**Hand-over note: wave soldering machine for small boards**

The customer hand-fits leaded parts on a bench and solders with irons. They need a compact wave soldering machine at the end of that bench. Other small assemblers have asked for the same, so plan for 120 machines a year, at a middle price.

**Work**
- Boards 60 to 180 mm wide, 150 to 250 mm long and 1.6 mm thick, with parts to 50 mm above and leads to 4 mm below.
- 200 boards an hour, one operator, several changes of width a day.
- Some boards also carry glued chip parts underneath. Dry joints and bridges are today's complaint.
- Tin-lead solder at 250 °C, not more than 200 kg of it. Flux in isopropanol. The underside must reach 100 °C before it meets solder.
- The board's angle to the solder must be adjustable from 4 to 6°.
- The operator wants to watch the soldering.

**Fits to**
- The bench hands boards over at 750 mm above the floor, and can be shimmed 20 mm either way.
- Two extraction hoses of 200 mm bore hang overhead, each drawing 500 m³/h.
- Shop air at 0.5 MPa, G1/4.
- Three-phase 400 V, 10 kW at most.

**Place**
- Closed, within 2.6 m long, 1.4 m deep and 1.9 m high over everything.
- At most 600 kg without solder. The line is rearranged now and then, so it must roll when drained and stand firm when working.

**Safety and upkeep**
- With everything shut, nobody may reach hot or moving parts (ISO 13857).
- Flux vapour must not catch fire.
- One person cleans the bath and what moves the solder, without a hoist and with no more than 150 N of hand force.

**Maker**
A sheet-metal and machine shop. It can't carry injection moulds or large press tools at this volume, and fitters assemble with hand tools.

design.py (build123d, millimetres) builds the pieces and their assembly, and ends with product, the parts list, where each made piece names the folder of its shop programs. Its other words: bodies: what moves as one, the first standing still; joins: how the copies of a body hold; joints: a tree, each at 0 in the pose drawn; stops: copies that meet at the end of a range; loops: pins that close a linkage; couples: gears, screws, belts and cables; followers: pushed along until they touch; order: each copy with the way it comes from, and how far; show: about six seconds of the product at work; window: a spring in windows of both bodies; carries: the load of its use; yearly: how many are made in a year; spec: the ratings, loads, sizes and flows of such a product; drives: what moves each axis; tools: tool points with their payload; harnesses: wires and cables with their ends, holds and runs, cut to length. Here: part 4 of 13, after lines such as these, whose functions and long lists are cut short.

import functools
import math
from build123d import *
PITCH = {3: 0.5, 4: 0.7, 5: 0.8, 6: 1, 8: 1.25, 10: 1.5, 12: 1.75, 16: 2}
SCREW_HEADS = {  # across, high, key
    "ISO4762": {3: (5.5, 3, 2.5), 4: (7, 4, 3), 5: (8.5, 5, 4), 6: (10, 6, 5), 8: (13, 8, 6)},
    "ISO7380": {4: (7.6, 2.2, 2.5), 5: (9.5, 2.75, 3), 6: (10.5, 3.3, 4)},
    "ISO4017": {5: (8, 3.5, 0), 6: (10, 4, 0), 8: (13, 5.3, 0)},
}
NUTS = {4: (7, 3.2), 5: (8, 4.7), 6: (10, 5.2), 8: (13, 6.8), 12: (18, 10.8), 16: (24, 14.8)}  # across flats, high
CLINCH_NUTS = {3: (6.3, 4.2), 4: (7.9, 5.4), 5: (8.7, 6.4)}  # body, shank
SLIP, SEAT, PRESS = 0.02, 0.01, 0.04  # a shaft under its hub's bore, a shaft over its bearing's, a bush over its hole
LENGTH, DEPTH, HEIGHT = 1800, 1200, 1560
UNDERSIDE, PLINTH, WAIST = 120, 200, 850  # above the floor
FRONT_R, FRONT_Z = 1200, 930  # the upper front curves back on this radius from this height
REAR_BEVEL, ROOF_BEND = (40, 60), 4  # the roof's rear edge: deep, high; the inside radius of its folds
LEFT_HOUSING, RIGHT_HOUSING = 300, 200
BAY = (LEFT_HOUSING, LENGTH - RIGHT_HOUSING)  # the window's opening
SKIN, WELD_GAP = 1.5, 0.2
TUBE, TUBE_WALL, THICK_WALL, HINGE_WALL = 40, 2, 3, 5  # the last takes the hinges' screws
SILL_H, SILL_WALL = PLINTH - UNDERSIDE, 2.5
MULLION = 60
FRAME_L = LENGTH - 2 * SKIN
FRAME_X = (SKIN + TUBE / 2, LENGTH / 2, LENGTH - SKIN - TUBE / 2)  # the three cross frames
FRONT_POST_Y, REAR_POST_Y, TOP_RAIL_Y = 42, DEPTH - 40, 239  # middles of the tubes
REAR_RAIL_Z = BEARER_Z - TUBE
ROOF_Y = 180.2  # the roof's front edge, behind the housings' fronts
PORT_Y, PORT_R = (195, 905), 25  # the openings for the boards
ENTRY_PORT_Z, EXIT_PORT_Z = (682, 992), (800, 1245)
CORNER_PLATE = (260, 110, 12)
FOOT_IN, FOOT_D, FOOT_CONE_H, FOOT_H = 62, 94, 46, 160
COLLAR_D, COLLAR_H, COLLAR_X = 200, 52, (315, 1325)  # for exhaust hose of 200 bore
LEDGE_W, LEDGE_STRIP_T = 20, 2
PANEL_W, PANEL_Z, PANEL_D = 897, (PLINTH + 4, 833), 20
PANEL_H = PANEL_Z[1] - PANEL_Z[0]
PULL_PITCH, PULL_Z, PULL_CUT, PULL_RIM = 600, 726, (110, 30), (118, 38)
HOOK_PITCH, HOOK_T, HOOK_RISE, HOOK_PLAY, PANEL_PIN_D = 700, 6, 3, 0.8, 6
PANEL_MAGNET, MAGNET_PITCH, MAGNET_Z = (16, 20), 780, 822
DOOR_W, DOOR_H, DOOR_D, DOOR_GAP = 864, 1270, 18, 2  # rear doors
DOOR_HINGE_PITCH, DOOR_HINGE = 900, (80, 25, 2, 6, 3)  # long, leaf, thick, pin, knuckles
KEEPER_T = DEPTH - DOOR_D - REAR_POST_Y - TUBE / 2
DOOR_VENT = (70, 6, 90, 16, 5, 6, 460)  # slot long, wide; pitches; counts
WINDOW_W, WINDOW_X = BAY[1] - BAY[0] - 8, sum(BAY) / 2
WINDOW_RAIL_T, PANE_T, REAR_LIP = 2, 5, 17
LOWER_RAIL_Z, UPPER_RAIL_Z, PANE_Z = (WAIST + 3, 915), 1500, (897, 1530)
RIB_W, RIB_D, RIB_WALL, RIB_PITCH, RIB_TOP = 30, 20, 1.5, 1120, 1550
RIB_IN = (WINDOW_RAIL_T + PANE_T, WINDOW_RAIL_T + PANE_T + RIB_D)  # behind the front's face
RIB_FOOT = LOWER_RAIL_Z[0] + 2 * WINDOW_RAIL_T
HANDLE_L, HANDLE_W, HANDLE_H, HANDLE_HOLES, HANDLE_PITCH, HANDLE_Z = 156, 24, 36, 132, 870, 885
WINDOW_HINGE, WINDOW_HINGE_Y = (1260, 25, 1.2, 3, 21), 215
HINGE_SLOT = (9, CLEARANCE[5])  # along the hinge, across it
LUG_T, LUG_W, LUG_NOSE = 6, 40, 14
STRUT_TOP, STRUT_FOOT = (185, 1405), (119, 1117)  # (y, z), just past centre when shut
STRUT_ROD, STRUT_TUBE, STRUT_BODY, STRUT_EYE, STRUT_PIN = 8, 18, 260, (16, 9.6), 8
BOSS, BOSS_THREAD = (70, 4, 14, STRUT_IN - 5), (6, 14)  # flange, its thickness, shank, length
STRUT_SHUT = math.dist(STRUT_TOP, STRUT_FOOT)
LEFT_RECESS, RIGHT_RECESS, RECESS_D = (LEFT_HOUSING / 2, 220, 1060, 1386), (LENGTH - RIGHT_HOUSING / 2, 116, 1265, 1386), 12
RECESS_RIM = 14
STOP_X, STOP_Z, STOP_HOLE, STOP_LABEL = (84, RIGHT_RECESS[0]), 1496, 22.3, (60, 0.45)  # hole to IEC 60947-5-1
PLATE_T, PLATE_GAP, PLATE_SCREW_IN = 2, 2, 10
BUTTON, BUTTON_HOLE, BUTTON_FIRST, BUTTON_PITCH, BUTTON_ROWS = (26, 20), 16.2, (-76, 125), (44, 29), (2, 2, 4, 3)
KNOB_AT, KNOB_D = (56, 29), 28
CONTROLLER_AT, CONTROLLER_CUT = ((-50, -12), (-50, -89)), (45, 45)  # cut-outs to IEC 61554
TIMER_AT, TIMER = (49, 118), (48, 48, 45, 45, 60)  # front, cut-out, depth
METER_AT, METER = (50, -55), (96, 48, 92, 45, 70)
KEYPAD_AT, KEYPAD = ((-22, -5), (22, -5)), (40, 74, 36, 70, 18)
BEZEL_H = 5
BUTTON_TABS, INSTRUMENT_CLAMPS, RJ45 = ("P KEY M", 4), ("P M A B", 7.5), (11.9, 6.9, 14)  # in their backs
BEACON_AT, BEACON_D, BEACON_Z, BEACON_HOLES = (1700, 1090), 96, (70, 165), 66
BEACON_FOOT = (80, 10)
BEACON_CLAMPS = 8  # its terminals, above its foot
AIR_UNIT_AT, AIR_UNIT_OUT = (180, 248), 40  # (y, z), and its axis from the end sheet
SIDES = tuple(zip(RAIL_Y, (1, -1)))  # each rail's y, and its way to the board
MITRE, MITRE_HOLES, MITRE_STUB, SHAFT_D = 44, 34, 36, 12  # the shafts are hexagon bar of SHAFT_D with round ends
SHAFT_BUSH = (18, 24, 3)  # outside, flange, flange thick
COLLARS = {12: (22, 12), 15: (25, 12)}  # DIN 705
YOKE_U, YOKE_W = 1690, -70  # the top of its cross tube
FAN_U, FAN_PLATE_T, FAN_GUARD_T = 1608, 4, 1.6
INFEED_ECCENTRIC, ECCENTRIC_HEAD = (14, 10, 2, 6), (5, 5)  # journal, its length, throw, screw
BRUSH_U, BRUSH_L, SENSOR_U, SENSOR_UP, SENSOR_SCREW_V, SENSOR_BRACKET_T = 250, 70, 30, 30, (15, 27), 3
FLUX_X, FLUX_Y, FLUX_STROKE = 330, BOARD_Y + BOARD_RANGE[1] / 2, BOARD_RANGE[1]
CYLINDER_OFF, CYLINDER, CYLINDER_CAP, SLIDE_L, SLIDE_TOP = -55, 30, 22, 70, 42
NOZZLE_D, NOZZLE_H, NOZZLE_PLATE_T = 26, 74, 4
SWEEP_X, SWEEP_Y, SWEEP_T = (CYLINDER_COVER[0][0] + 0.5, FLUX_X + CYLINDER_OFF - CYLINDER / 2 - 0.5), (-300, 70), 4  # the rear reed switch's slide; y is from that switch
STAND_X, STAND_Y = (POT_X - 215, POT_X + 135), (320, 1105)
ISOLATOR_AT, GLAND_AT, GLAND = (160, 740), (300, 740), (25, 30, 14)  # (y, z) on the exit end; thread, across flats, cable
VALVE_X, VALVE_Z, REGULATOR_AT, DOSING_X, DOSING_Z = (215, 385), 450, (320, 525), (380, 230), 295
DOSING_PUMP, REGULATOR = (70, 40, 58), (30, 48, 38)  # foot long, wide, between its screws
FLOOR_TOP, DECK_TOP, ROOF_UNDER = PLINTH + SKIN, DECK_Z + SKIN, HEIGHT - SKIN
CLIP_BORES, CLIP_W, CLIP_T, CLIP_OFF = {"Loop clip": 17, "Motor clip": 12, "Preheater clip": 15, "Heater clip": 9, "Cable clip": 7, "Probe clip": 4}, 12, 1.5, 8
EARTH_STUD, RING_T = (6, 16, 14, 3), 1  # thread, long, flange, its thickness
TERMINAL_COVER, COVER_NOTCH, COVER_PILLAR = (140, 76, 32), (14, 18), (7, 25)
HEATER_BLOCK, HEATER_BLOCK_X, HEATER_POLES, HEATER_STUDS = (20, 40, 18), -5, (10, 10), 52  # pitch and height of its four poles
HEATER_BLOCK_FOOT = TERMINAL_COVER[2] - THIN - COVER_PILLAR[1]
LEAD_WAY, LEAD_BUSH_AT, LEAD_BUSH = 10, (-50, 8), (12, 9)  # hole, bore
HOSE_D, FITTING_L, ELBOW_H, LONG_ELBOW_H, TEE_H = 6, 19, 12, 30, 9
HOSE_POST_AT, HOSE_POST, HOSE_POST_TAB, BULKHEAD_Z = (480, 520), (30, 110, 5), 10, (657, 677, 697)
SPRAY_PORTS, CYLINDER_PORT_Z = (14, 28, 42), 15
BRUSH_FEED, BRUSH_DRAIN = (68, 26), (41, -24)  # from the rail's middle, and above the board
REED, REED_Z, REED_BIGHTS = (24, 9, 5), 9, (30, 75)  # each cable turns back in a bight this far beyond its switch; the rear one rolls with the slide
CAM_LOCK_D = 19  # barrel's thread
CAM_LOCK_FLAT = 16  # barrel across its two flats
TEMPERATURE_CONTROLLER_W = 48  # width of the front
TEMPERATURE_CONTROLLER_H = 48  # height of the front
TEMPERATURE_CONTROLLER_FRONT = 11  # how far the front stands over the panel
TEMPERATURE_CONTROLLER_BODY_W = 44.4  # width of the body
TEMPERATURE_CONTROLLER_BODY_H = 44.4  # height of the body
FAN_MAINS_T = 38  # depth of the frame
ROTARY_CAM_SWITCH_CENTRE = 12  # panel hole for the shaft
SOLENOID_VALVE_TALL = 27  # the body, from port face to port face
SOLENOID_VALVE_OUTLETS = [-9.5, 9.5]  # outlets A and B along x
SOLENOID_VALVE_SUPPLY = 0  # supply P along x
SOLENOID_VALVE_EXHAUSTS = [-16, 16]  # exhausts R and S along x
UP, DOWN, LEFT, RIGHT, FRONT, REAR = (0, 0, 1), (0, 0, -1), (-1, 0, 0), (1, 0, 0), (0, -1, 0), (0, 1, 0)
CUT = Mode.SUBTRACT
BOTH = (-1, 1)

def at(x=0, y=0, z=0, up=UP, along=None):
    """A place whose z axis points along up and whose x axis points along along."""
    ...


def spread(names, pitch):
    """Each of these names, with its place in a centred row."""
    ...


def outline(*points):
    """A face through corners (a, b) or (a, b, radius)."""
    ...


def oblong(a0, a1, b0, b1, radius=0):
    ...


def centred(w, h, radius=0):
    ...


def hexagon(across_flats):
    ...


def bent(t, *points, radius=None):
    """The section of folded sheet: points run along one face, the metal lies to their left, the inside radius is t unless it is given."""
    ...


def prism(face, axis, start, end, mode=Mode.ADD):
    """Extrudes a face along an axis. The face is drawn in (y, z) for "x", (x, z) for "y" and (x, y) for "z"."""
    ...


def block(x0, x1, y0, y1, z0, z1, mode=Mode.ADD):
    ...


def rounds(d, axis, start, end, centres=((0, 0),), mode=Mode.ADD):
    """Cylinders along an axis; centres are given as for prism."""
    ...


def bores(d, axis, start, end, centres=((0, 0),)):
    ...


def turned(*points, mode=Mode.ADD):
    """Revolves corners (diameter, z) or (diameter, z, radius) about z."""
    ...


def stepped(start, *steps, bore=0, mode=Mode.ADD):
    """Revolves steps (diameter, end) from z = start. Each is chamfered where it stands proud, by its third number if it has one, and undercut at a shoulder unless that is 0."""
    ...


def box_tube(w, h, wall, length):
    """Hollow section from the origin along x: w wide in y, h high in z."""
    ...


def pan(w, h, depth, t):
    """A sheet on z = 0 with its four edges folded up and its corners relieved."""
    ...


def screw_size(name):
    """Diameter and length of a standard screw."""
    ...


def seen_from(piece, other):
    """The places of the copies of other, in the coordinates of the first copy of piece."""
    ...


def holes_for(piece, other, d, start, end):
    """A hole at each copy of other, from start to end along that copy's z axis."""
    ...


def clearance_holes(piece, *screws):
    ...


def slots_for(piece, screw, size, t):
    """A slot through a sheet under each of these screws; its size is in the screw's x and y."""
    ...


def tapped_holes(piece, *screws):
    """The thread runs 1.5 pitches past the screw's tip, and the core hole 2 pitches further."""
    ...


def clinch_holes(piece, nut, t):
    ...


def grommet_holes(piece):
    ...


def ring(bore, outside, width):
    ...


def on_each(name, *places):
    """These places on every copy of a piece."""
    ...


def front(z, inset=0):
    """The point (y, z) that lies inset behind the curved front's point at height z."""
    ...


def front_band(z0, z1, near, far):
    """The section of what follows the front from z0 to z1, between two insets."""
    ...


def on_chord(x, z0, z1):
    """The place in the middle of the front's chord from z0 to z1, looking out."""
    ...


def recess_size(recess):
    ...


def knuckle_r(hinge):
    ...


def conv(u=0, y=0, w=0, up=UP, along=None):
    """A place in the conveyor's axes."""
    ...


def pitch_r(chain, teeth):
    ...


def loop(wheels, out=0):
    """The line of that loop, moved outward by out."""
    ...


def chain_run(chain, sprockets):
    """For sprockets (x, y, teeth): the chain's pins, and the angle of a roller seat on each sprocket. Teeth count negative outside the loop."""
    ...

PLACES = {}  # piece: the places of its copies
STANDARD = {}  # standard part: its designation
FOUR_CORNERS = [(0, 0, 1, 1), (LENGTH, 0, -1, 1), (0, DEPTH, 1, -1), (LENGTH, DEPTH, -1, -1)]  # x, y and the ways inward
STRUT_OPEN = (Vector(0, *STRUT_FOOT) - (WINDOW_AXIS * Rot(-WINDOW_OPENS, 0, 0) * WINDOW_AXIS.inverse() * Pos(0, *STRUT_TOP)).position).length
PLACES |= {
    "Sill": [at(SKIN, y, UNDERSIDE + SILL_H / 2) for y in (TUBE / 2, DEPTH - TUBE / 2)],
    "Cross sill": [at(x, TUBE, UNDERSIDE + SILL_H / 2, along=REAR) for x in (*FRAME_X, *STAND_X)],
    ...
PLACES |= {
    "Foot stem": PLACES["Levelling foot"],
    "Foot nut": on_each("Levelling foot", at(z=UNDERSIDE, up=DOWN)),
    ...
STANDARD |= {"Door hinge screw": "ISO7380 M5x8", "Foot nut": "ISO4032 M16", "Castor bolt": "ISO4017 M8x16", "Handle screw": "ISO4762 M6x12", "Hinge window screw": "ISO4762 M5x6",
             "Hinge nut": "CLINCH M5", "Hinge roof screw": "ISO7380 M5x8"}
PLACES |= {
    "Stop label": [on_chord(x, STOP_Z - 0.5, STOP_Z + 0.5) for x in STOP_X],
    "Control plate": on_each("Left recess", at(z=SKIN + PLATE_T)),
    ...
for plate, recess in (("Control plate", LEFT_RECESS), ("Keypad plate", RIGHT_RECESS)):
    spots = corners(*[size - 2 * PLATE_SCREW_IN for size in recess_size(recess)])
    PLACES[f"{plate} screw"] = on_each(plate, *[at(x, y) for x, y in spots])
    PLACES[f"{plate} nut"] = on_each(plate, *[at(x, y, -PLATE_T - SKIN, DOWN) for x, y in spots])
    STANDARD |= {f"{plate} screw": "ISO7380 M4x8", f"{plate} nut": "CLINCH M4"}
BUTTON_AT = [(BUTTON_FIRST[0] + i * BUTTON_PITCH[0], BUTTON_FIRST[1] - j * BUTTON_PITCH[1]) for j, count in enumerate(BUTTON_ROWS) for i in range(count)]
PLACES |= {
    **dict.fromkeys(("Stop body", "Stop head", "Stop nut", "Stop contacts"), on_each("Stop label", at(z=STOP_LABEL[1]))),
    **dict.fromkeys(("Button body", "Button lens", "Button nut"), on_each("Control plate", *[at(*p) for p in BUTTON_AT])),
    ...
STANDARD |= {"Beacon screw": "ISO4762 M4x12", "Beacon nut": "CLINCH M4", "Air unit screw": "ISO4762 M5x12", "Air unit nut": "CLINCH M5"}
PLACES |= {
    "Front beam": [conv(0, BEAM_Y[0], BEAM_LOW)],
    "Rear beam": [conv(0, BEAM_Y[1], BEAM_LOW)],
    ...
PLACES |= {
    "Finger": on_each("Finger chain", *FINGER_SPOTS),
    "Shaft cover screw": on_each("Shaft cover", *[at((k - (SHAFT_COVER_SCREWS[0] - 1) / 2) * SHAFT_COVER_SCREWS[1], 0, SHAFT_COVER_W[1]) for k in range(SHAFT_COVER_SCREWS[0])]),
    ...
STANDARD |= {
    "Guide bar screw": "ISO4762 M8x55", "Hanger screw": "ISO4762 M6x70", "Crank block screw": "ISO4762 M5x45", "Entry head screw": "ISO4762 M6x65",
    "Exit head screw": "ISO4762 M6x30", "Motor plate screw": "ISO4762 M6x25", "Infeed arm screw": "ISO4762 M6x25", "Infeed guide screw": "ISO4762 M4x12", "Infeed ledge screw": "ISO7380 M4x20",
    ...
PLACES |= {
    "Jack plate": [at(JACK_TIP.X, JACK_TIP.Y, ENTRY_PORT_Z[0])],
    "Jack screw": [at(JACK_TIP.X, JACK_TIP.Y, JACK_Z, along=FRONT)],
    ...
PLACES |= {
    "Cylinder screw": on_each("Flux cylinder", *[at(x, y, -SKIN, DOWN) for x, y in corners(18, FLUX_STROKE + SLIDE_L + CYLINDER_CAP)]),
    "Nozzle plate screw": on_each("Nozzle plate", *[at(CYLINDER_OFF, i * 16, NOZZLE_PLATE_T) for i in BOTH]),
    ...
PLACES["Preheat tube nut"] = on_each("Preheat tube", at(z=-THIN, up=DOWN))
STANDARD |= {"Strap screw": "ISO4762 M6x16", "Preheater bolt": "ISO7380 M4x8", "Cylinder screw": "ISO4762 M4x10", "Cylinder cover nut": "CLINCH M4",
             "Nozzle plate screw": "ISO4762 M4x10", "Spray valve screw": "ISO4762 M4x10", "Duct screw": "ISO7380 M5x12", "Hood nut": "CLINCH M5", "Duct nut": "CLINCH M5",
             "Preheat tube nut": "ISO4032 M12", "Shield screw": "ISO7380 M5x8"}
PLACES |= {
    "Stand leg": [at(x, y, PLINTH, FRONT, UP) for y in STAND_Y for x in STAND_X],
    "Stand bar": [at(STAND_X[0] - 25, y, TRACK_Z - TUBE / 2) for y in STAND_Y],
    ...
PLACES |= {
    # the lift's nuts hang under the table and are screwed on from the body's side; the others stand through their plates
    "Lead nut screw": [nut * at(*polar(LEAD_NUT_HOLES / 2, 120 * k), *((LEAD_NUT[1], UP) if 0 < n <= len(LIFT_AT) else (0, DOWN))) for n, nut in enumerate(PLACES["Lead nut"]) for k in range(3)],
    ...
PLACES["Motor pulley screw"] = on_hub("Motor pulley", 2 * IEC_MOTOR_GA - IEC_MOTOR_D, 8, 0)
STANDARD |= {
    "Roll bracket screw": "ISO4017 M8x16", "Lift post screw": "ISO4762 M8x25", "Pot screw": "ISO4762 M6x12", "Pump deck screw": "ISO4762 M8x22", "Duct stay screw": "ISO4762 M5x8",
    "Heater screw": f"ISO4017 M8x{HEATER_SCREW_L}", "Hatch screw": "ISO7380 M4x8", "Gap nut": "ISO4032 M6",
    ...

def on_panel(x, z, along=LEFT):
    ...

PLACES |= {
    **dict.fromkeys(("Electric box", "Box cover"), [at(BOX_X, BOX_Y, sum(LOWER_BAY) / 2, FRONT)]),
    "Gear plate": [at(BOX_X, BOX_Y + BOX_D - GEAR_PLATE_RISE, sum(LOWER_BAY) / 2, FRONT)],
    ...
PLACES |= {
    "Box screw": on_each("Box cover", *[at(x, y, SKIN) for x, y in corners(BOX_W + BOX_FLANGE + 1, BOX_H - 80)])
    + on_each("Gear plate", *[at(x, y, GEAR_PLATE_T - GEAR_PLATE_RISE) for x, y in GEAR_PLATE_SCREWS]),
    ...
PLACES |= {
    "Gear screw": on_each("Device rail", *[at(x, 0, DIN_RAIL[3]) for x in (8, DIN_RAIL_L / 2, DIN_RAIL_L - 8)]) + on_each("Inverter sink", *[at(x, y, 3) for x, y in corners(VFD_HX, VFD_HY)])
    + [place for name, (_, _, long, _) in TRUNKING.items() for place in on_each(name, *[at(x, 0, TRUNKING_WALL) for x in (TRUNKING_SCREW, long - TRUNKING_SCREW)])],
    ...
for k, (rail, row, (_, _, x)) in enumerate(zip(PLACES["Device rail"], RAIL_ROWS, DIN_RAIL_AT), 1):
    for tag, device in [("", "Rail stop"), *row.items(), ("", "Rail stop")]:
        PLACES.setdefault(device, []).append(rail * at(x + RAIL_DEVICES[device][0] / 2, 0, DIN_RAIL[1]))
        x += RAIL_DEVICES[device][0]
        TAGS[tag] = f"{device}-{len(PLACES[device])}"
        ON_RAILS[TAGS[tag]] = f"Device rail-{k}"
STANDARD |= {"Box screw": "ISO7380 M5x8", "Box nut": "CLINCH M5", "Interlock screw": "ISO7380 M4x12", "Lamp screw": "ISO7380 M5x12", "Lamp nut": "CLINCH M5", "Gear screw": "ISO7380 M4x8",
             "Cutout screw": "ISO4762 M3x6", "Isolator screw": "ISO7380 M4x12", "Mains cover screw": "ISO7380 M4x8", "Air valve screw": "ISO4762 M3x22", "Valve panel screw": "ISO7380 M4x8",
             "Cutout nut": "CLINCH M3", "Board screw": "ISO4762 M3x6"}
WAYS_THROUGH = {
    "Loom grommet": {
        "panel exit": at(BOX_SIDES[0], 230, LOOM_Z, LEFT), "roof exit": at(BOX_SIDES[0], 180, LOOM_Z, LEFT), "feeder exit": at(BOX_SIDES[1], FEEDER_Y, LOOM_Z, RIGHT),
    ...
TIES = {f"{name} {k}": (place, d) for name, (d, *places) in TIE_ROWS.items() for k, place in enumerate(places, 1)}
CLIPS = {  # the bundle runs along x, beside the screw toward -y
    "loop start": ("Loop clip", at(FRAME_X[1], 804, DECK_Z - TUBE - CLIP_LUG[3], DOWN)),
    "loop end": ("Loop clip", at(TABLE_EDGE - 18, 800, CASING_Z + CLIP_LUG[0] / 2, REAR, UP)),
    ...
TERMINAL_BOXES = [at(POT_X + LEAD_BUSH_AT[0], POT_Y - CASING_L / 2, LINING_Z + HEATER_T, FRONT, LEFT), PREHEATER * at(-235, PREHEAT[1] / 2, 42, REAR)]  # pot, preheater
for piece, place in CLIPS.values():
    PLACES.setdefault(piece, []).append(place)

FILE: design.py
PLACES |= {
    **{piece: list(places.values()) for piece, places in WAYS_THROUGH.items()},
    "Tie mount": [place for place, _ in TIES.values()],
    "Clip screw": [place * at(z=CLIP_T) for _, place in CLIPS.values()],
    "Clip lug": [place for _, place in CLIPS.values()][:3],
    "Heater block": [box * at(HEATER_BLOCK_X) for box in TERMINAL_BOXES],
    "Terminal cover": [box * at(z=TERMINAL_COVER[2], up=DOWN) for box in TERMINAL_BOXES],
    "Lead bush": [box * at(*LEAD_BUSH_AT) for box in TERMINAL_BOXES],
    # pot, preheater, conveyor, supply, feeder
    "Earth stud": [*[box * at(30, -24) for box in TERMINAL_BOXES], conv(YOKE_U - TUBE / 2, 640, YOKE_W - TUBE / 2, LEFT), *[at(LENGTH - SKIN, y, 780, LEFT, FRONT) for y in (370, 115)]],
    "Hose post": [at(*HOSE_POST_AT, DECK_TOP)],
    "Bulkhead union": [at(*HOSE_POST_AT, z, FRONT) for z in BULKHEAD_Z],
    "Supply elbow": on_each("Air unit body", at(0, 20, 0, REAR)),
    # the cylinder's two, the spray valve's three, then each brush's feed and drain
    "Port elbow": on_each("Flux cylinder", *[at(0, i * ((FLUX_STROKE + SLIDE_L) / 2 + CYLINDER_CAP), CYLINDER_PORT_Z, (0, i, 0), UP) for i in BOTH])
    + on_each("Spray valve", *[at(NOZZLE_D / 2, 0, z, RIGHT, FRONT) for z in SPRAY_PORTS])
    + [conv(BRUSH_U, y - s * v, w, out, LEFT) for y, s in SIDES for (v, w), out in ((BRUSH_FEED, (0, -s, 0)), (BRUSH_DRAIN, DOWN))],
    # the two valves' supplies, three of their outlets, the regulator's inlet and outlet
    "Port fitting": on_each("Air valve body", at(SOLENOID_VALVE_SUPPLY, -SOLENOID_VALVE_TALL / 2, TEE_H, FRONT))
    + on_each("Air valve body", *[at(x, SOLENOID_VALVE_TALL / 2, TEE_H, REAR) for x in SOLENOID_VALVE_OUTLETS])[:3]
    + on_each("Spray regulator", *[at(i * REGULATOR[0] / 2, 0, TEE_H, (i, 0, 0)) for i in BOTH]),
    "Port plug": on_each("Air valve body", at(SOLENOID_VALVE_OUTLETS[1], SOLENOID_VALVE_TALL / 2, TEE_H, REAR))[1:],
    "Silencer": on_each("Air valve body", *[at(x, -SOLENOID_VALVE_TALL / 2, TEE_H, FRONT) for x in SOLENOID_VALVE_EXHAUSTS]),
    # supply, spray air, cleaner
    "Hose tee": [on_panel(sum(VALVE_X) / 2, 385, RIGHT), on_panel(VALVE_X[1] - SOLENOID_VALVE_OUTLETS[0], REGULATOR_AT[1], DOWN), on_panel(150, 330, DOWN)],
    "Reed switch": [*on_each("Flux cylinder", at(-CYLINDER / 2, -FLUX_STROKE / 2, REED_Z, LEFT, FRONT)), *on_each("Sweep slide", at(SWEEP_X[1] - REED[1] / 2, 0, SWEEP_T, along=REAR))],
    "Fan guard": on_each("Fan plate", at(z=FAN_PLATE_T + FAN_MAINS_T)),
}
PLACES |= {
    **{name: on_each("Heater block", *[at(0, i * HEATER_STUDS / 2, z) for i in BOTH]) for name, z in (("Block stud", 0), ("Cover pillar", HEATER_BLOCK_FOOT), ("Cover screw", TERMINAL_COVER[2]))},
    "Earth nut": on_each("Earth stud", at(z=EARTH_STUD[3] + RING_T)),
    "Tee screw": on_each("Hose tee", at(0, -10, TEE_H)),
    "Reed screw": on_each("Reed switch", at(z=REED[2])),
}
STANDARD |= {"Clip screw": "ISO7380 M5x6", "Cover screw": "ISO7380 M4x8", "Cylinder cover screw": "ISO7380 M4x8", "Tee screw": "ISO4762 M3x14", "Reed screw": "ISO4762 M3x8"}

# Like standard parts are one item of the parts list: the item, and its uses
COMMON = {
    "M5 nut": ("Take-up nut",),
    "M4 clinch nut": ("Control plate nut", "Keypad plate nut", "Beacon nut", "Cylinder cover nut"),
    "M5 clinch nut": ("Hinge nut", "Hood nut", "Box nut", "Air unit nut", "Duct nut", "Lamp nut"),
    "M4 button screw": ("Control plate screw", "Keypad plate screw", "Valve panel screw", "Cover screw", "Cylinder cover screw", "Mains cover screw", "Hatch screw", "Gear screw"),
    "M5 button screw": ("Door hinge screw", "Hinge roof screw", "Box screw", "Drive guard screw", "Apron screw", "Shield screw"),
    "M4 socket screw": ("Sensor bracket screw", "Nozzle plate screw", "Spray valve screw", "Cylinder screw"),
    "M4x10 button screw": ("Rail end screw", "Back bar screw"),
    "M3x22 socket screw": ("Back brush screw", "Air valve screw"),
    "M4x12 socket screw": ("Beacon screw", "Infeed guide screw"),
    "M4x45 socket screw": ("Fan screw",),
    "M5x12 socket screw": ("Air unit screw", "Pump motor screw"),
    "M6x12 socket screw": ("Handle screw", "Pot screw"),
    "M6x16 socket screw": ("Strap screw", "Pump screw"),
    "M6x25 socket screw": ("Motor plate screw", "Infeed arm screw", "Tension screw", "Pivot block screw"),
    "M6x70 socket screw": ("Hanger screw", "Conveyor motor screw"),
    "M8x22 socket screw": ("Pump deck screw", "Duct post screw", "Yoke screw"),
    "M8x55 socket screw": ("Guide bar screw",),
    "M8 hexagon screw": ("Castor bolt", "Roll bracket screw", "End screw"),
    "M6 set screw": ("Coupling set screw", "Sprocket set screw"),
    "Collar screw": ("Entry collar screw",),
    "M5 set screw": ("Width set screw", "Clutch set screw"),
    "M3x14 socket screw": ("Sensor screw", "Brush screw", "Tee screw"),
    "M4x12 button screw": ("Interlock screw", "Isolator screw"),
    "M5x12 button screw": ("Duct screw", "Lamp screw", "Shaft cover screw"),
    "M3x6 socket screw": ("Board screw", "Cutout screw"),
    "Dowel pin": ("Chain rest pin", "Exit head dowel", "Motor plate dowel", "Pivot block dowel", "Slider dowel", "Hanger dowel", "Ledge dowel"),
    "Spring pin": ("Coupling pin", "Lift collar pin"),
    "Long spring pin": ("Hanger pin", "Width stop pin", "Lift sprocket pin", "Handwheel pin", "Pump pulley pin"),
    "Shoulder screw": ("Strut top pin", "Strut foot pin", "Idler pin"),
    "Guide bush": ("Hanger bush", "Table bush"),
    "Flange bush": ("Width screw bush", "Crank bush"),
}
ITEM = {use: item for item, uses in COMMON.items() for use in uses}
PLACES |= {item: [place for use in uses for place in PLACES[use]] for item, uses in COMMON.items()}
STANDARD |= {item: STANDARD[uses[0]] for item, uses in COMMON.items() if uses[0] in STANDARD}

# ---- Pieces: standard parts ----
@functools.cache
def make_screw(standard, d, length):
    lead = 0.6 * min(PITCH[d], 1)
    with BuildPart() as screw:
        turned((0, -length), (d - 2 * lead, -length), (d, lead - length), (d, 0), (0, 0))
        if standard == "ISO4026":
            prism(hexagon(d / 2), "z", -0.4 * d, 0, CUT)
        else:
            across, high, key = SCREW_HEADS[standard][d]
            if standard == "ISO4017":
                prism(hexagon(across), "z", 0, high)
            elif standard == "ISO7380":
                turned((0, 0), (across, 0), (across, 0.15 * high), (0.7 * across, high, 0.8 * high), (0, high))
            else:
                turned((0, 0), (across, 0), (across, 0.9 * high), (0.9 * across, high), (0, high))
            if key:
                prism(hexagon(key), "z", 0.45 * high, high, CUT)
    return screw.part


def make_nut(standard, d):
    with BuildPart() as nut:
        if standard == "CLINCH":
            rounds(CLINCH_NUTS[d][0], "z", 0, min(2, d / 2))
            rounds(CLINCH_NUTS[d][1], "z", -0.9, 0)
        else:
            prism(hexagon(NUTS[d][0]), "z", 0, NUTS[d][1])
        Hole(d / 2)
    return nut.part


def make_standard(name):
    standard, size = STANDARD[name].split(" M")
    return make_screw(standard, *screw_size(name)) if "x" in size else make_nut(standard, int(size))


# ---- Pieces: frame ----
def frame_tube(length, w=TUBE, h=TUBE, wall=TUBE_WALL):
    with BuildPart() as tube:
        box_tube(w, h, wall, length)
    return tube.part


def make_sill():
    return frame_tube(FRAME_L, h=SILL_H, wall=SILL_WALL)


def make_cross_sill():
    return frame_tube(DEPTH - 2 * TUBE, h=SILL_H, wall=SILL_WALL)


def make_front_post():
    return frame_tube(WAIST - TUBE - PLINTH)


def make_rear_post():
    return frame_tube(REAR_RAIL_Z - TUBE / 2 - PLINTH)


def make_mullion():
    with BuildPart() as post:
        box_tube(MULLION, MULLION, HINGE_WALL, REAR_RAIL_Z - TUBE / 2 - PLINTH)
        tapped_holes("Mullion", "Door hinge screw")
    return post.part


def make_front_rail():
    with BuildPart() as rail:
        box_tube(TUBE, TUBE, THICK_WALL, FRAME_L)
        holes_for("Front rail", "Panel magnet", 5, -8, 0)
    return rail.part


def make_rear_rail():
    return frame_tube(FRAME_L)


def make_roof_bearer():
    return frame_tube(REAR_POST_Y - 2 - TOP_RAIL_Y - TUBE / 2)


def make_cross_tube():
    return frame_tube(REAR_POST_Y - FRONT_POST_Y - TUBE)


def make_hinge_rail():
    with BuildPart() as rail:
        box_tube(TUBE, TUBE, HINGE_WALL, FRAME_L)
        tapped_holes("Hinge rail", "Hinge roof screw")
    return rail.part


def make_corner_plate():
    w, h, t = CORNER_PLATE
    with BuildPart() as plate:
        prism(outline((0, 0), (w, 0), (w, h, 10), (0, h)), "z", -t / 2, t / 2)
        holes_for("Corner plate", "Foot stem", 16, 0, FOOT_H)  # tapped M16
        tapped_holes("Corner plate", "Castor bolt")
    return plate.part


def make_levelling_foot():
    with BuildPart() as foot:
        turned((0, 0), (FOOT_D, 0, 2), (FOOT_D, 9, 3), (36, FOOT_CONE_H, 4), (16, FOOT_CONE_H), (16, FOOT_CONE_H - 16), (0, FOOT_CONE_H - 16))
    return foot.part


def make_foot_stem():
    with BuildPart() as stem:
        turned((0, FOOT_CONE_H - 16), (16, FOOT_CONE_H - 16), (16, FOOT_H - 1), (14, FOOT_H), (0, FOOT_H))
        prism(hexagon(24), "z", FOOT_CONE_H + 12, FOOT_CONE_H + 26)
    return stem.part


# ---- Pieces: skin ----
def make_floor_sheet():
    with BuildPart() as sheet:
        block(SKIN + 10, LENGTH - SKIN - 10, FRONT_POST_Y + TUBE / 2 + 4, REAR_POST_Y - TUBE / 2 - 4, 0, SKIN)
        for x, y, i, j in FOUR_CORNERS:  # open over the feet's stems
            prism(oblong(x, x + i * 110, y, y + j * 110, 10), "z", 0, SKIN, CUT)
        for x in STAND_X:
            for y in STAND_Y:  # the legs of the pot's stand pass here
                prism(oblong(x - 24, x + 24, y - 24, y + 24, 4), "z", 0, SKIN, CUT)
    return sheet.part


def make_deck():
    y0, y1 = FRONT_POST_Y + TUBE / 2 + 8, REAR_POST_Y - TUBE / 2 - 8
    with BuildPart() as deck:
        prism(bent(SKIN, (y0, 25), (y0, 0), (y1, 0), (y1, 25)), "x", SKIN + 10, FRAME_X[1] + 10)
        clinch_holes("Deck", "Cylinder cover nut", SKIN)
        clearance_holes("Deck", "Cylinder screw")
        grommet_holes("Deck")
        prism(centred(HOSE_POST_TAB + 0.2, HOSE_POST[2] + 0.2).moved(Pos(HOSE_POST_AT[0], HOSE_POST_AT[1] + HOSE_POST[2] / 2)), "z", 0, SKIN, CUT)
    return deck.part


def end_sheet(port_z):
    """The machine's end view, set back where the front panels lie over it."""
    back = FRONT_POST_Y - TUBE / 2
    prism(outline((0, UNDERSIDE), (DEPTH, UNDERSIDE), (DEPTH, HEIGHT - REAR_BEVEL[1], ROOF_BEND + SKIN), (DEPTH - REAR_BEVEL[0], HEIGHT, ROOF_BEND + SKIN),
                  (0, HEIGHT), (0, WAIST), (back, WAIST), (back, PLINTH), (0, PLINTH)), "x", 0, SKIN)
    prism(front_band(FRONT_Z, HEIGHT + 10, -200, 0), "x", 0, SKIN, CUT)
    prism(oblong(*PORT_Y, *port_z, PORT_R), "x", 0, SKIN, CUT)


def make_entry_end_sheet():
    with BuildPart() as sheet:
        end_sheet(ENTRY_PORT_Z)
        clinch_holes("Entry end sheet", "Air unit nut", SKIN)
        grommet_holes("Entry end sheet")
    return sheet.part


def make_exit_end_sheet():
    with BuildPart() as sheet:
        end_sheet(EXIT_PORT_Z)
        bores(ROTARY_CAM_SWITCH_CENTRE, "x", 0, SKIN, [ISOLATOR_AT])
        bores(GLAND[0] + 0.2, "x", 0, SKIN, [GLAND_AT])
        clearance_holes("Exit end sheet", "Isolator screw", "Mains cover screw")
    return sheet.part


def make_cheek():
    """The side of a housing toward the window."""
    top, y0, y1 = HEIGHT - SKIN, TOP_RAIL_Y - TUBE / 2, TOP_RAIL_Y + TUBE / 2
    with BuildPart() as cheek:
        prism(outline((0, WAIST), (190, WAIST, 10), (190, 1065), (226, 1100), (345, top), (y1, top), (y1, top - TUBE), (y0, top - TUBE), (y0, top), (0, top)), "x", 0, SKIN)
        prism(front_band(FRONT_Z, HEIGHT + 10, -200, 0), "x", 0, SKIN, CUT)
    return cheek.part


def housing_front(name, width, recess):
    prism(front_band(WAIST, HEIGHT, 0, SKIN), "x", SKIN - width / 2, width / 2 - SKIN)
    extrude(centred(*recess_size(recess)).moved(on_chord(0, *recess[2:])), amount=20, both=True, mode=CUT)
    holes_for(name, "Stop label", STOP_HOLE, -5, 1)


def make_left_housing_front():
    with BuildPart() as sheet:
        housing_front("Left housing front", LEFT_HOUSING, LEFT_RECESS)
    return sheet.part


def make_right_housing_front():
    with BuildPart() as sheet:
        housing_front("Right housing front", RIGHT_HOUSING, RIGHT_RECESS)
    return sheet.part


def recess_tray(name, recess, nut):
    """A flat seat for a control plate, whose walls are trimmed to the back of the curved front."""
    w, h = recess_size(recess)
    with BuildPart() as tray:
        pan(w + 2 * SKIN, h + 2 * SKIN, 3 * RECESS_D, SKIN)
        rounds(2 * (FRONT_R - SKIN), "x", -w, w, [(0, RECESS_D - math.sqrt(FRONT_R**2 - h**2 / 4))], Mode.INTERSECT)
        prism(centred(w - RECESS_RIM - 4, h - 2 * RECESS_RIM - 10, 4), "z", 0, SKIN, CUT)
        holes_for(name, nut, CLINCH_NUTS[4][1], -SKIN, 0)
    return tray.part


def make_left_recess():
    return recess_tray("Left recess", LEFT_RECESS, "Control plate nut")


def make_right_recess():
    return recess_tray("Right recess", RIGHT_RECESS, "Keypad plate nut")


def make_window_ledge():
    with BuildPart() as ledge:
        prism(front_band(PANE_Z[0], UPPER_RAIL_Z, RIB_IN[0] + LEDGE_STRIP_T, RIB_IN[0] + LEDGE_STRIP_T + SKIN), "x", 0, LEDGE_W)
    return ledge.part


def make_ledge_strip():
    with BuildPart() as strip:
        prism(front_band(PANE_Z[0], UPPER_RAIL_Z, RIB_IN[0], RIB_IN[0] + LEDGE_STRIP_T), "x", 4, LEDGE_W - 4)
    return strip.part


def make_strut_boss():
    """Its wide flange spreads the gas spring's moment over the cheek."""
    (flange, thick, shank, length), (d, deep) = BOSS, BOSS_THREAD
    with BuildPart() as boss:
        turned((0, 0), (flange, 0), (flange, thick), (shank, thick, 2), (shank, length), (0, length))
        bores(d - PITCH[d], "z", 0, length)
        bores(d, "z", length - deep, length)
    return boss.part


def make_roof():
    with BuildPart() as roof:
        prism(bent(SKIN, (DEPTH, REAR_RAIL_Z - TUBE / 2 - HEIGHT), (DEPTH, -REAR_BEVEL[1]), (DEPTH - REAR_BEVEL[0], 0), (ROOF_Y, 0), radius=ROOF_BEND), "x", SKIN, LENGTH - SKIN)
        block(*BAY, 0, WINDOW_HINGE_Y + 2, -SKIN, 0, CUT)
        holes_for("Roof", "Exhaust collar", COLLAR_D - 2 * SKIN, -SKIN, 0)
        slots_for("Roof", "Hinge roof screw", HINGE_SLOT, 2 * SKIN)
        clearance_holes("Roof", "Duct screw", "Lamp screw")
        clinch_holes("Roof", "Beacon nut", SKIN)
        holes_for("Roof", "Beacon base", 16, -SKIN, 0)
    return roof.part


def make_exhaust_collar():
    return ring(COLLAR_D - 2 * SKIN, COLLAR_D, COLLAR_H)


def make_front_panel():
    with BuildPart() as panel:
        pan(PANEL_W, PANEL_H, PANEL_D, SKIN)
        for place in seen_from("Front panel", "Panel pull")[:2]:
            extrude(centred(*PULL_CUT, 1).moved(place), amount=SKIN, both=True, mode=CUT)
        for x in (-HOOK_PITCH / 2, HOOK_PITCH / 2):  # notches for the hooks above and the pins below
            prism(oblong(x - HOOK_T / 2 - HOOK_PLAY, x + HOOK_T / 2 + HOOK_PLAY, (PANEL_D - PANEL_PIN_D) / 2, 2 * PANEL_D), "y", -PANEL_H / 2, PANEL_H / 2, CUT)
    return panel.part


def make_panel_pull():
    w, h = PULL_CUT
    with BuildPart() as pull:
        prism(centred(*PULL_RIM, 3), "z", 0, 2)
        prism(centred(w - 0.2, h - 0.2, 1), "z", -17, 0)
        for i in BOTH:  # barbs behind the sheet
            prism(outline((i * (h / 2 - 0.5), -SKIN), (i * (h / 2 + 0.5), -SKIN), (i * (h / 2 - 0.5), -7)), "x", -12, 12)
        prism(centred(w - 3.2, h - 3.2, 2), "z", -15.5, 2, CUT)
    return pull.part


def make_panel_hook():
    back = FRONT_POST_Y - TUBE / 2 - PANEL_D / 2
    with BuildPart() as hook:
        prism(outline((back, -16), (back, HOOK_RISE), (-PANEL_PIN_D / 2, HOOK_RISE, 1), (-PANEL_PIN_D / 2, 0), (-6.5, 0), (-6.5, -6)), "x", -HOOK_T / 2, HOOK_T / 2)
    return hook.part


def make_panel_pin():
    with BuildPart() as pin:
        turned((0, 0), (PANEL_PIN_D + 1.5, 0), (PANEL_PIN_D + 1.5, 1), (PANEL_PIN_D, 1), (PANEL_PIN_D, 14), (PANEL_PIN_D - 2, 15), (0, 15))
    return pin.part


def make_panel_magnet():
    d, length = PANEL_MAGNET
    with BuildPart() as magnet:
        turned((0, -8), (5, -8), (5, 0), (d, 0), (d, length), (0, length))
    return magnet.part


def make_left_rear_door():
    """The extraction draws its air through the slots, past the tanks and the pump motors."""
    long, wide, pitch_x, pitch_y, columns, rows, off = DOOR_VENT
    with BuildPart() as door:
        pan(DOOR_W, DOOR_H, DOOR_D, SKIN)
        with BuildSketch():
            with Locations(seen_from("Left rear door", "Lock barrel")[0].position):
                Circle(CAM_LOCK_D / 2 + 0.1)
                Rectangle(2 * CAM_LOCK_D, CAM_LOCK_FLAT + 0.2, mode=Mode.INTERSECT)
            with Locations((0, off)), GridLocations(pitch_x, pitch_y, columns, rows):
                SlotOverall(long, wide)
        extrude(amount=SKIN, mode=CUT)
    return door.part


def make_right_rear_door():
    with BuildPart() as door:
        add(make_left_rear_door())
        mirror(about=Plane.XZ, mode=Mode.REPLACE)
    return door.part


def make_lock_keeper():
    with BuildPart() as keeper:
        prism(oblong(-17.5, 40, -25, 25, 2), "z", 0, KEEPER_T)
    return keeper.part


def hinge_leaf(hinge, side):
    """One leaf of a hinge about x, lying toward side in y. The leaf toward +y has the end knuckles and the pin."""
    length, width, t, pin, knuckles = hinge
    r, step = knuckle_r(hinge), length / knuckles
    with BuildPart() as leaf:
        block(-length / 2, length / 2, 0, side * width, -r, t - r)
        rounds(2 * r, "x", -length / 2, length / 2)
        with GridLocations(2 * step, 0, (knuckles - side) // 2, 1):
            Box(step + 0.2, 2 * r + 0.6, 2 * r + 2, mode=CUT)
        rounds(pin + 0.1 * (side < 0), "x", -length / 2, length / 2, mode=Mode.ADD if side > 0 else CUT)
    return leaf.part


def make_door_hinge_post_leaf():
    with BuildPart() as leaf:
        add(hinge_leaf(DOOR_HINGE, 1))
        clearance_holes("Door hinge post leaf", "Door hinge screw")
    return leaf.part


def make_door_hinge_door_leaf():
    return hinge_leaf(DOOR_HINGE, -1)


# ---- Pieces: window ----
def make_hinge_roof_leaf():
    with BuildPart() as leaf:
        add(hinge_leaf(WINDOW_HINGE, 1))
        slots_for("Hinge roof leaf", "Hinge roof screw", HINGE_SLOT, WINDOW_HINGE[2])
    return leaf.part


def make_hinge_window_leaf():
    with BuildPart() as leaf:
        add(hinge_leaf(WINDOW_HINGE, -1))
        slots_for("Hinge window leaf", "Hinge window screw", HINGE_SLOT, WINDOW_HINGE[2])
    return leaf.part


def at_roof(a, b):
    """Where the line through two points (y, z) reaches the roof's height."""
    return a[0] + (b[0] - a[0]) * (HEIGHT - a[1]) / (b[1] - a[1]), HEIGHT


def upper_rail_points():
    """The outer face of the channel: a strip on its short rear lip lies on the ribs, its front lip on the pane."""
    strip = [front(z, RIB_IN[1] + WINDOW_RAIL_T) for z in (RIB_TOP - 25, RIB_TOP)]
    lip = Vector(at_roof(*strip)) + (Vector(strip[0]) - Vector(strip[1])).normalized() * REAR_LIP
    front_lip = [front(z, -0.15) for z in (UPPER_RAIL_Z, PANE_Z[1])]
    return strip[0], (lip.X, lip.Y), at_roof(*strip), at_roof(*front_lip), front_lip[0]


def make_window_upper_rail():
    with BuildPart() as rail:
        prism(bent(WINDOW_RAIL_T, *upper_rail_points()[1:]), "x", -WINDOW_W / 2, WINDOW_W / 2)
        holes_for("Window upper rail", "Hinge nut", CLINCH_NUTS[5][1], -WINDOW_RAIL_T, 0)
    return rail.part


def make_window_back_strip():
    with BuildPart() as strip:
        prism(bent(WINDOW_RAIL_T, *upper_rail_points()[:2]), "x", -WINDOW_W / 2, WINDOW_W / 2)
    return strip.part


def make_window_lower_rail():
    back = RIB_IN[1] + WINDOW_RAIL_T
    with BuildPart() as rail:
        prism(bent(WINDOW_RAIL_T, (0, LOWER_RAIL_Z[1] - LOWER_RAIL_Z[0]), (0, 0), (back, 0), (back, 22)), "x", -WINDOW_W / 2, WINDOW_W / 2)
        clearance_holes("Window lower rail", "Handle screw")
        tapped_holes("Window lower rail", "Interlock screw")
    return rail.part


def make_window_rib():
    with BuildPart() as rib:
        prism(front_band(RIB_FOOT, RIB_TOP, *RIB_IN), "x", -RIB_W / 2, RIB_W / 2)
        prism(front_band(RIB_FOOT - 1, RIB_TOP + 1, RIB_IN[0] + RIB_WALL, RIB_IN[1] - RIB_WALL), "x", RIB_WALL - RIB_W / 2, RIB_W / 2 - RIB_WALL, CUT)
    return rib.part


def make_window_pane():
    with BuildPart() as pane:
        prism(front_band(*PANE_Z, WINDOW_RAIL_T, RIB_IN[0]), "x", -WINDOW_W / 2, WINDOW_W / 2)
    return pane.part


def make_window_lug():
    """An angle from the gas spring's pin, along z, to the back of the rib."""
    reach = math.sqrt((FRONT_R - RIB_IN[1]) ** 2 - (LUG_W / 2) ** 2) - math.dist(STRUT_TOP, (FRONT_R, FRONT_Z))
    foot, knee = WINDOW_X - RIB_PITCH / 2 + RIB_W / 3 - PLACES["Window lug"][0].position.X, reach - 3 * LUG_T
    half = [(-LUG_NOSE, LUG_NOSE - 1, 10), (knee, LUG_W / 2), (reach, LUG_W / 2)]
    with BuildPart() as lug:
        prism(bent(LUG_T, (-LUG_NOSE, 0), (reach, 0), (reach, foot)), "y", -LUG_W / 2, LUG_W / 2)
        prism(outline(*half, *[(x, -y, *radius) for x, y, *radius in half[::-1]]), "z", 0, foot, Mode.INTERSECT)
        bores(BOSS_THREAD[0], "z", 0, LUG_T)
    return lug.part


def make_window_handle():
    with BuildPart() as handle:
        prism(outline((-HANDLE_L / 2, 0), (HANDLE_L / 2, 0), (HANDLE_L / 2, HANDLE_H, 24), (-HANDLE_L / 2, HANDLE_H, 24)), "y", -HANDLE_W, HANDLE_W)
        prism(centred(HANDLE_L - 1, HANDLE_W, HANDLE_W / 2 - 0.5), "z", 0, HANDLE_H, Mode.INTERSECT)
        prism(centred(HANDLE_L - 2 * HANDLE_W, 2 * (HANDLE_H - 10), 12), "y", -HANDLE_W, HANDLE_W, CUT)
        bores(6, "z", 0, 13, [(i * HANDLE_HOLES / 2, 0) for i in BOTH])
    return handle.part


def strut_eye(z, toward):
    across, thick = STRUT_EYE
    rounds(across, "x", -thick / 2, thick / 2, [(0, z)])
    block(-4, 4, -5, 5, z, z + toward * 20)
    bores(STRUT_PIN + 0.1, "x", -thick, thick, [(0, z)])


def make_gas_spring_tube():
    with BuildPart() as tube:
        turned((0, 20), (STRUT_TUBE, 20, 3), (STRUT_TUBE, STRUT_BODY, 2), (STRUT_ROD + 0.1, STRUT_BODY), (STRUT_ROD + 0.1, STRUT_BODY - 20),
               (STRUT_TUBE - 2, STRUT_BODY - 20), (STRUT_TUBE - 2, 25), (0, 25))
        strut_eye(0, 1)
    return tube.part


def make_gas_spring_rod():
    piston = STRUT_BODY - 20 - (STRUT_OPEN - STRUT_SHUT)  # it reaches the rod's guide when the window is open
    with BuildPart() as rod:
        rounds(STRUT_ROD, "z", piston, STRUT_SHUT - 18)
        rounds(STRUT_TUBE - 2.1, "z", piston - 10, piston)
        strut_eye(STRUT_SHUT, -1)
    return rod.part


def shoulder_screw(d, length, thread_d, thread_l, head_d, head_h):
    """ISO 7379, with the head on z = 0."""
    with BuildPart() as screw:
        turned((0, -length - thread_l), (thread_d, -length - thread_l), (thread_d, -length), (d - 0.03, -length), (d - 0.03, 0), (head_d, 0), (head_d, head_h), (0, head_h))
        prism(hexagon(d / 2), "z", 0.4 * head_h, head_h, CUT)
    return screw.part


def make_shoulder_screw():
    return shoulder_screw(STRUT_PIN, 10, 6, 11, 13, 5.5)


# ---- Pieces: controls and fittings on the skin ----
def cut_outs(size, centres):
    for x, y in centres:
        block(x - size[0] / 2, x + size[0] / 2, y - size[1] / 2, y + size[1] / 2, -PLATE_T, 0, CUT)


def make_control_plate():
    with BuildPart() as plate:
        prism(centred(*[size - 2 * PLATE_GAP for size in recess_size(LEFT_RECESS)], 3), "z", -PLATE_T, 0)
        bores(BUTTON_HOLE, "z", -PLATE_T, 0, BUTTON_AT)
        bores(9.2, "z", -PLATE_T, 0, [KNOB_AT])
        cut_outs(CONTROLLER_CUT, CONTROLLER_AT)
        cut_outs(TIMER[2:4], [TIMER_AT])
        cut_outs(METER[2:4], [METER_AT])
        clearance_holes("Control plate", "Control plate screw")
    return plate.part


def make_keypad_plate():
    with BuildPart() as plate:
        prism(centred(*[size - 2 * PLATE_GAP for size in recess_size(RIGHT_RECESS)], 3), "z", -PLATE_T, 0)
        cut_outs(KEYPAD[2:4], KEYPAD_AT)
        clearance_holes("Keypad plate", "Keypad plate screw")
    return plate.part


def make_stop_label():
    return ring(STOP_HOLE, *STOP_LABEL)


def make_button_body():
    with BuildPart() as body:
        prism(centred(*BUTTON, 3), "z", 0, 7)
        rounds(16, "z", -14, 0)
        rounds(14, "z", -28, -14)
        with Locations((0, 0, -31)), GridLocations(0, BUTTON_TABS[1], 1, 3):  # the lamp lies between the contact's outlet and the third tab
            Box(2.8, 0.5, 6)
    return body.part


def make_button_lens():
    with BuildPart() as lens:
        prism(centred(BUTTON[0] - 4, BUTTON[1] - 3, 2), "z", 7, 11)
        fillet(lens.edges().group_by(Axis.Z)[-1], 1)
    return lens.part


def make_button_nut():
    with BuildPart() as nut:
        prism(hexagon(19), "z", -PLATE_T - 4, -PLATE_T)
        Hole(8)
    return nut.part


def make_controller_clamp():
    """Slides on from behind; its two tongues ratchet on the case."""
    w, h = TEMPERATURE_CONTROLLER_BODY_W, TEMPERATURE_CONTROLLER_BODY_H
    with BuildPart() as clamp:
        prism(centred(w + 3.4, h + 3.4), "z", -PLATE_T - 10, -PLATE_T)
        prism(centred(w / 2, h + 2.8), "z", -PLATE_T - 28, -PLATE_T - 10)
        prism(centred(w + 0.2, h), "z", -PLATE_T - 28, -PLATE_T, CUT)
    return clamp.part


def make_controller_display():
    w, h, front = TEMPERATURE_CONTROLLER_W, TEMPERATURE_CONTROLLER_H, TEMPERATURE_CONTROLLER_FRONT
    with BuildPart() as glass:
        with BuildSketch(Plane.XY.offset(front - 0.6)), Locations((0, 0.13 * h)):
            Rectangle(0.86 * w, 0.64 * h)
        extrude(amount=0.5)
    return glass.part


def instrument_case(sizes, display, keys):
    """A snap-in panel instrument with a sunk display (x0, x1, y0, y1) and a row of keys."""
    w, h, cut_w, cut_h, depth = sizes
    with BuildPart() as case:
        prism(centred(w, h, 2), "z", 0, BEZEL_H)
        prism(centred(cut_w - 0.2, cut_h - 0.2), "z", -depth, 0)
        for i in BOTH:  # spring catches behind the plate
            prism(outline((i * (cut_h / 2 - 0.5), -PLATE_T), (i * (cut_h / 2 + 0.6), -PLATE_T), (i * (cut_h / 2 - 0.5), -8)), "x", -5, 5)
            block(-12, 12, i * (cut_h / 2 - 3), i * (cut_h / 2 - 1.3), -depth, 0, CUT)
        block(*display, BEZEL_H - 1, BEZEL_H, CUT)
        rounds(6, "z", BEZEL_H, BEZEL_H + 1.5, keys)
        if sizes == KEYPAD:
            prism(centred(*RJ45[:2]), "z", -depth, RJ45[2] - depth, CUT)
        else:
            bores(3, "z", -depth, 8 - depth, [(x, 0) for _, x in spread(*INSTRUMENT_CLAMPS)])
    return case.part


def display_glass(display):
    with BuildPart() as glass:
        block(*display, BEZEL_H - 1, BEZEL_H - 0.2)
    return glass.part


TIMER_DISPLAY, METER_DISPLAY, KEYPAD_DISPLAY = (-18, 18, -2, 19), (-38, 38, -4, 17), (-16, 16, 10, 32)


def make_timer_case():
    return instrument_case(TIMER, TIMER_DISPLAY, [(x, -13) for x in (-15, -5, 5, 15)])


def make_timer_display():
    return display_glass(TIMER_DISPLAY)


def make_meter_case():
    return instrument_case(METER, METER_DISPLAY, [(x, -14) for x in (4, 14, 24, 34)])


def make_meter_display():
    return display_glass(METER_DISPLAY)


def make_keypad_case():
    with BuildPart() as case:
        add(instrument_case(KEYPAD, KEYPAD_DISPLAY, [(x, -2) for x in (-10, 0, 10)]))
        rounds(12, "z", BEZEL_H, BEZEL_H + 7, [(0, -22)])
    return case.part


def make_keypad_display():
    return display_glass(KEYPAD_DISPLAY)


def make_speed_potentiometer():
    with BuildPart() as body:
        rounds(24, "z", -PLATE_T - 13, -PLATE_T)
        rounds(9, "z", -PLATE_T, 6)
        bores(6.1, "z", -8, 6)
        with Locations((0, -15, -10)), GridLocations(7, 0, 3, 1):
            Box(3, 12, 0.5)
    return body.part


def make_potentiometer_nut():
    with BuildPart() as nut:
        prism(hexagon(12), "z", 0, 2.5)
        Hole(4.5)
    return nut.part


def make_speed_knob():
    with BuildPart() as knob:
        turned((0, -7.9), (6, -7.9), (6, 6.1), (16, 6.1), (16, 1), (KNOB_D, 1), (KNOB_D, 4), (21, 6), (19, 18, 1.5), (0, 18))
        block(-0.5, 0.5, 3, 10, 17.5, 18, CUT)
    return knob.part


def make_beacon_base():
    with BuildPart() as base:
        turned((12, 0), (BEACON_FOOT[0], 0), (*BEACON_FOOT, 3), (36, BEACON_FOOT[1], 4), (36, BEACON_Z[0] - 8), (BEACON_D - 8, BEACON_Z[0] - 3), (BEACON_D - 8, BEACON_Z[0]), (BEACON_D - 5, BEACON_Z[0]),
               (BEACON_D - 5, BEACON_Z[0] + 8), (40, BEACON_Z[0] + 8), (40, BEACON_Z[0] + 60), (0, BEACON_Z[0] + 60), (0, BEACON_CLAMPS), (12, BEACON_CLAMPS))
        clearance_holes("Beacon base", "Beacon screw")
        holes_for("Beacon base", "Beacon screw", 7.5, 0, BEACON_FOOT[1])
    return base.part


def make_beacon_dome():
    z0, z1 = BEACON_Z
    with BuildPart() as dome:
        turned((BEACON_D - 5, z0), (BEACON_D + 4, z0), (BEACON_D + 4, z0 + 8), (BEACON_D, z0 + 10), (BEACON_D - 4, z1, 26), (0, z1), (0, z1 - 2.5), (BEACON_D - 9, z1 - 2.5, 23.5), (BEACON_D - 5, z0 + 10))
    return dome.part


def make_air_unit_body():
    """Filter-regulator with its knob, gauge case and wall bracket; ports G1/4 along y."""
    with BuildPart() as body:
        prism(centred(40, 40, 5), "z", -20, 18)
        turned((0, 18), (28, 18), (28, 38), (31, 38), (29, 68, 3), (0, 68))
        rounds(12, "x", -30, -20)
        rounds(42, "x", -52, -30)
        prism(bent(2, (AIR_UNIT_OUT, -16), (AIR_UNIT_OUT, 20), (-18, 20)), "y", -19, 19)
        prism(oblong(-35, 35, -16, 16, 4), "x", AIR_UNIT_OUT - 2, AIR_UNIT_OUT)
        for i in BOTH:
            bores(13.157, "y", i * 9, i * 20)
        bores(6, "y", -9, 9)
        bores(37, "x", -52, -50)
        clearance_holes("Air unit body", "Air unit screw")
    return body.part


def make_air_unit_ring():
    with BuildPart() as lock_ring:
        turned((28, 20), (35, 20), (35, 32, 1), (28, 32))
    return lock_ring.part


def make_air_unit_bowl():
    with BuildPart() as bowl:
        turned((0, -92), (9, -92), (9, -78), (34, -78, 10), (34, -20), (29, -20), (29, -75.5, 8), (0, -75.5))
    return bowl.part


def make_air_unit_dial():
    with BuildPart() as dial:
        rounds(37, "x", -51.5, -50)
    return dial.part

# ---- Pieces: chains, sprockets, bushes and collars ----
def roller_chain(chain, sprockets):
    """A closed chain about z = 0."""
    _, roller, inner, outer, high = chain
    wheels = [(x, y, pitch_r(chain, teeth)) for x, y, teeth in sprockets]
    for z in (-outer / 2, inner / 2):
        prism(Face(loop(wheels, high / 2), [loop(wheels, -high / 2)]), "z", z, z + (outer - inner) / 2)
    rounds(roller, "z", -inner / 2, inner / 2, [(pin.X, pin.Y) for pin in chain_run(chain, sprockets)[0]])


def sprocket(chain, teeth, bore, hub_d, hub_top):
    """Teeth about z = 0, with a roller seat on +x and the hub toward +z."""
    r, seat, half = pitch_r(chain, teeth), chain[1] / 2 + 0.25, 0.46 * chain[2]
    rounds(2 * r + 0.7 * chain[1], "z", -half, half)
    gap = outline((r - 2 * seat, 0, seat), (r + 2 * seat, -4 * seat / math.sqrt(3)), (r + 2 * seat, 4 * seat / math.sqrt(3)))
    extrude([gap.rotate(Axis.Z, 360 * k / teeth) for k in range(teeth)], amount=half, both=True, mode=CUT)
    rounds(hub_d, "z", half, hub_top)
    bores(bore, "z", -half, hub_top)


def flanged_bush(length):
    seat, flange, thick = SHAFT_BUSH
    with BuildPart() as part:
        stepped(-length, (seat + PRESS, 0), (flange, thick), bore=SHAFT_D + 0.04)
    return part.part


def eccentric(journal, length, throw, d):
    """An idler's axle with its screw off centre: turned by its flats and clamped, it tensions the chain."""
    head, high = journal + ECCENTRIC_HEAD[0], length + ECCENTRIC_HEAD[1]
    with BuildPart() as part:
        stepped(0, (journal - 2 * SLIP, length), (head, high))
        for i in BOTH:
            block(i * (journal / 2 + 1), i * head, -head, head, length, high, CUT)
        bores(d, "z", 0, high, [(throw, 0)])
    return part.part


def collar(bore, hole, through):
    outside, width = COLLARS[bore]
    with BuildPart() as part:
        add(ring(bore, outside, width))
        bores(hole, "x", -outside * through, outside, [(0, width / 2)])
    return part.part
